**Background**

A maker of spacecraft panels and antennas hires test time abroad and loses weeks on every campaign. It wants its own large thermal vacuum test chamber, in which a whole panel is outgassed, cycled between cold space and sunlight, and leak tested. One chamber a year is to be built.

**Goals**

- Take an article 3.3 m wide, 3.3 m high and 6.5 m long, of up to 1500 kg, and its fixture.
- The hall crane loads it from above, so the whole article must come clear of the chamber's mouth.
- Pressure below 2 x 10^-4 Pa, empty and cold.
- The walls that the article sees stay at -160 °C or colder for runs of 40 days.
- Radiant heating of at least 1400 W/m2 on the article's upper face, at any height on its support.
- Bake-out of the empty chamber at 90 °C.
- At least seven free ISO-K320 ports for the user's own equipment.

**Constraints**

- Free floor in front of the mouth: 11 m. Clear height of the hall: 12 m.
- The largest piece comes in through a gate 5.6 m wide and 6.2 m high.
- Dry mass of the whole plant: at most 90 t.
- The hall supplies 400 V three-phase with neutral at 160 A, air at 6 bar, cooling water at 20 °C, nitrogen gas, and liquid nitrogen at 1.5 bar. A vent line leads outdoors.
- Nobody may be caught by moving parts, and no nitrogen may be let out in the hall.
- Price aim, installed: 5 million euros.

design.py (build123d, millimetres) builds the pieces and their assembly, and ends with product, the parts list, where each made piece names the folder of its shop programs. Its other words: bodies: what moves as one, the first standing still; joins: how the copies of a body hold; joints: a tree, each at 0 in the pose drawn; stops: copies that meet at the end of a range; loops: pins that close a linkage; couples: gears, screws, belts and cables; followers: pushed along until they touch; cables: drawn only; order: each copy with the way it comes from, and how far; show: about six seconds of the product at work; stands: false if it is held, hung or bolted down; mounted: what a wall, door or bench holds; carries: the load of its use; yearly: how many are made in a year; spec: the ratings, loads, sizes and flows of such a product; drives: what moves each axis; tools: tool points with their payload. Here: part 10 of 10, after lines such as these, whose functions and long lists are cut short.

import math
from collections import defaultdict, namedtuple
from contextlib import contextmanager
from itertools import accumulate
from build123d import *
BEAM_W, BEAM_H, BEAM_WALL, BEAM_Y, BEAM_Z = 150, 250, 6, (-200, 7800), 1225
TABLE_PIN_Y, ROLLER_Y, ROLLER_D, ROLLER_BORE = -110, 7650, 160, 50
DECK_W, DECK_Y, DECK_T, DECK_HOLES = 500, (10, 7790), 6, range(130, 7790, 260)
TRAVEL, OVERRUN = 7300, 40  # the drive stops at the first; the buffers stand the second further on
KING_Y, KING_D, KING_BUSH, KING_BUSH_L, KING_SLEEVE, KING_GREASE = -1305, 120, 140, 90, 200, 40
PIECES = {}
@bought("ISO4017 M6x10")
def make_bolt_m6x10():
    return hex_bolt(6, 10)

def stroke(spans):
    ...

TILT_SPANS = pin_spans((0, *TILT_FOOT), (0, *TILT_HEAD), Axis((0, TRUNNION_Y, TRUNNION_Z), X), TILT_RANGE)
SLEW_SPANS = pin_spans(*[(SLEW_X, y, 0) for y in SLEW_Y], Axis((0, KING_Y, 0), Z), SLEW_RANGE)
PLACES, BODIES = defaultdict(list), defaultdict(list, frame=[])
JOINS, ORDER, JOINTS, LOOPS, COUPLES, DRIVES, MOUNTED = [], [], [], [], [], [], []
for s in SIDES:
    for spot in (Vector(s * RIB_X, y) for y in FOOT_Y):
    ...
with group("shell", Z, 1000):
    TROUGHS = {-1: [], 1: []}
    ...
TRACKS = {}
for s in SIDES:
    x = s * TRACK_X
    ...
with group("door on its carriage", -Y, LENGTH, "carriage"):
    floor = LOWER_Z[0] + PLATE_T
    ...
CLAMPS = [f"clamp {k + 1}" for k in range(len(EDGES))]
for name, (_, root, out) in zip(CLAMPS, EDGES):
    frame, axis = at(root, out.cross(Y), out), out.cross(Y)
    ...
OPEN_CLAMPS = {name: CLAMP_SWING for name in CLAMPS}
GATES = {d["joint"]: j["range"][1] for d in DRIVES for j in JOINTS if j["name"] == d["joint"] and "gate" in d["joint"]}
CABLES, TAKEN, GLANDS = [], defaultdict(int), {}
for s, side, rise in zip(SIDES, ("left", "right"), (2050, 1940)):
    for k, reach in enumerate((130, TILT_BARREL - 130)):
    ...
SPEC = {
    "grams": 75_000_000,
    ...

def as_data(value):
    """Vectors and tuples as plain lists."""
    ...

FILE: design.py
product = as_data({
    "name": "Large thermal vacuum test chamber",
    "yearly": 1,
    "pieces": PIECES,
    "bodies": BODIES,
    "joins": JOINS,
    "joints": JOINTS,
    "stops": [
        {"joint": "travel", "at": 0, "between": [DOOR_SIDES[1], FLANGE_SIDES[1]]},
        {"joint": "travel", "at": TRAVEL + OVERRUN, "between": ["Nose plate-2", "Buffer-1"]},
        *[{"joint": f"{side} tilt rod", "at": end, "between": cylinder} for side, cylinder in zip(("left", "right"), TILT_CYLINDERS) for end in stroke(TILT_SPANS)],
        *[{"joint": "slew rod", "at": end, "between": SLEW_BY} for end in stroke(SLEW_SPANS)],
    ],
    "loops": LOOPS,
    "couples": COUPLES,
    "followers": [
        {"joint": "table.turn", "between": ["Table roller-1", TRACKS[-1]], "toward": -1},
    ],
    "drives": DRIVES,
    "tools": [{"on": "Table deck-1", "at": (0, sum(DECK_Y) / 2, BEAM_Z + BEAM_H / 2 + DECK_T), "payload_kg": 2000}],
    "carries": [{"on": ["Table deck-1", "Table deck-2"], "newtons": 20000}],
    "cables": CABLES,
    "order": ORDER,
    "show": [
        {"move": OPEN_CLAMPS, "seconds": 0.6},
        {"move": {"travel": TRAVEL}, "seconds": 1.8},
        {"move": {"tilt": -1, "slew": 0.4, "table.tilt": -0.4 * (ROLLER_Y - KING_Y) / (ROLLER_Y - TABLE_PIN_Y)}, "seconds": 0.4},
        {"move": {"tilt": 0, "slew": 0, "table.tilt": 0}, "seconds": 0.4},
        {"move": {"travel": 0}, "seconds": 1.8},
        {"move": dict.fromkeys(CLAMPS, 0), "seconds": 0.6},
        {"move": GATES, "seconds": 0.8},
    ],
    "stands": False,
    "mounted": MOUNTED,
    "spec": SPEC,
})
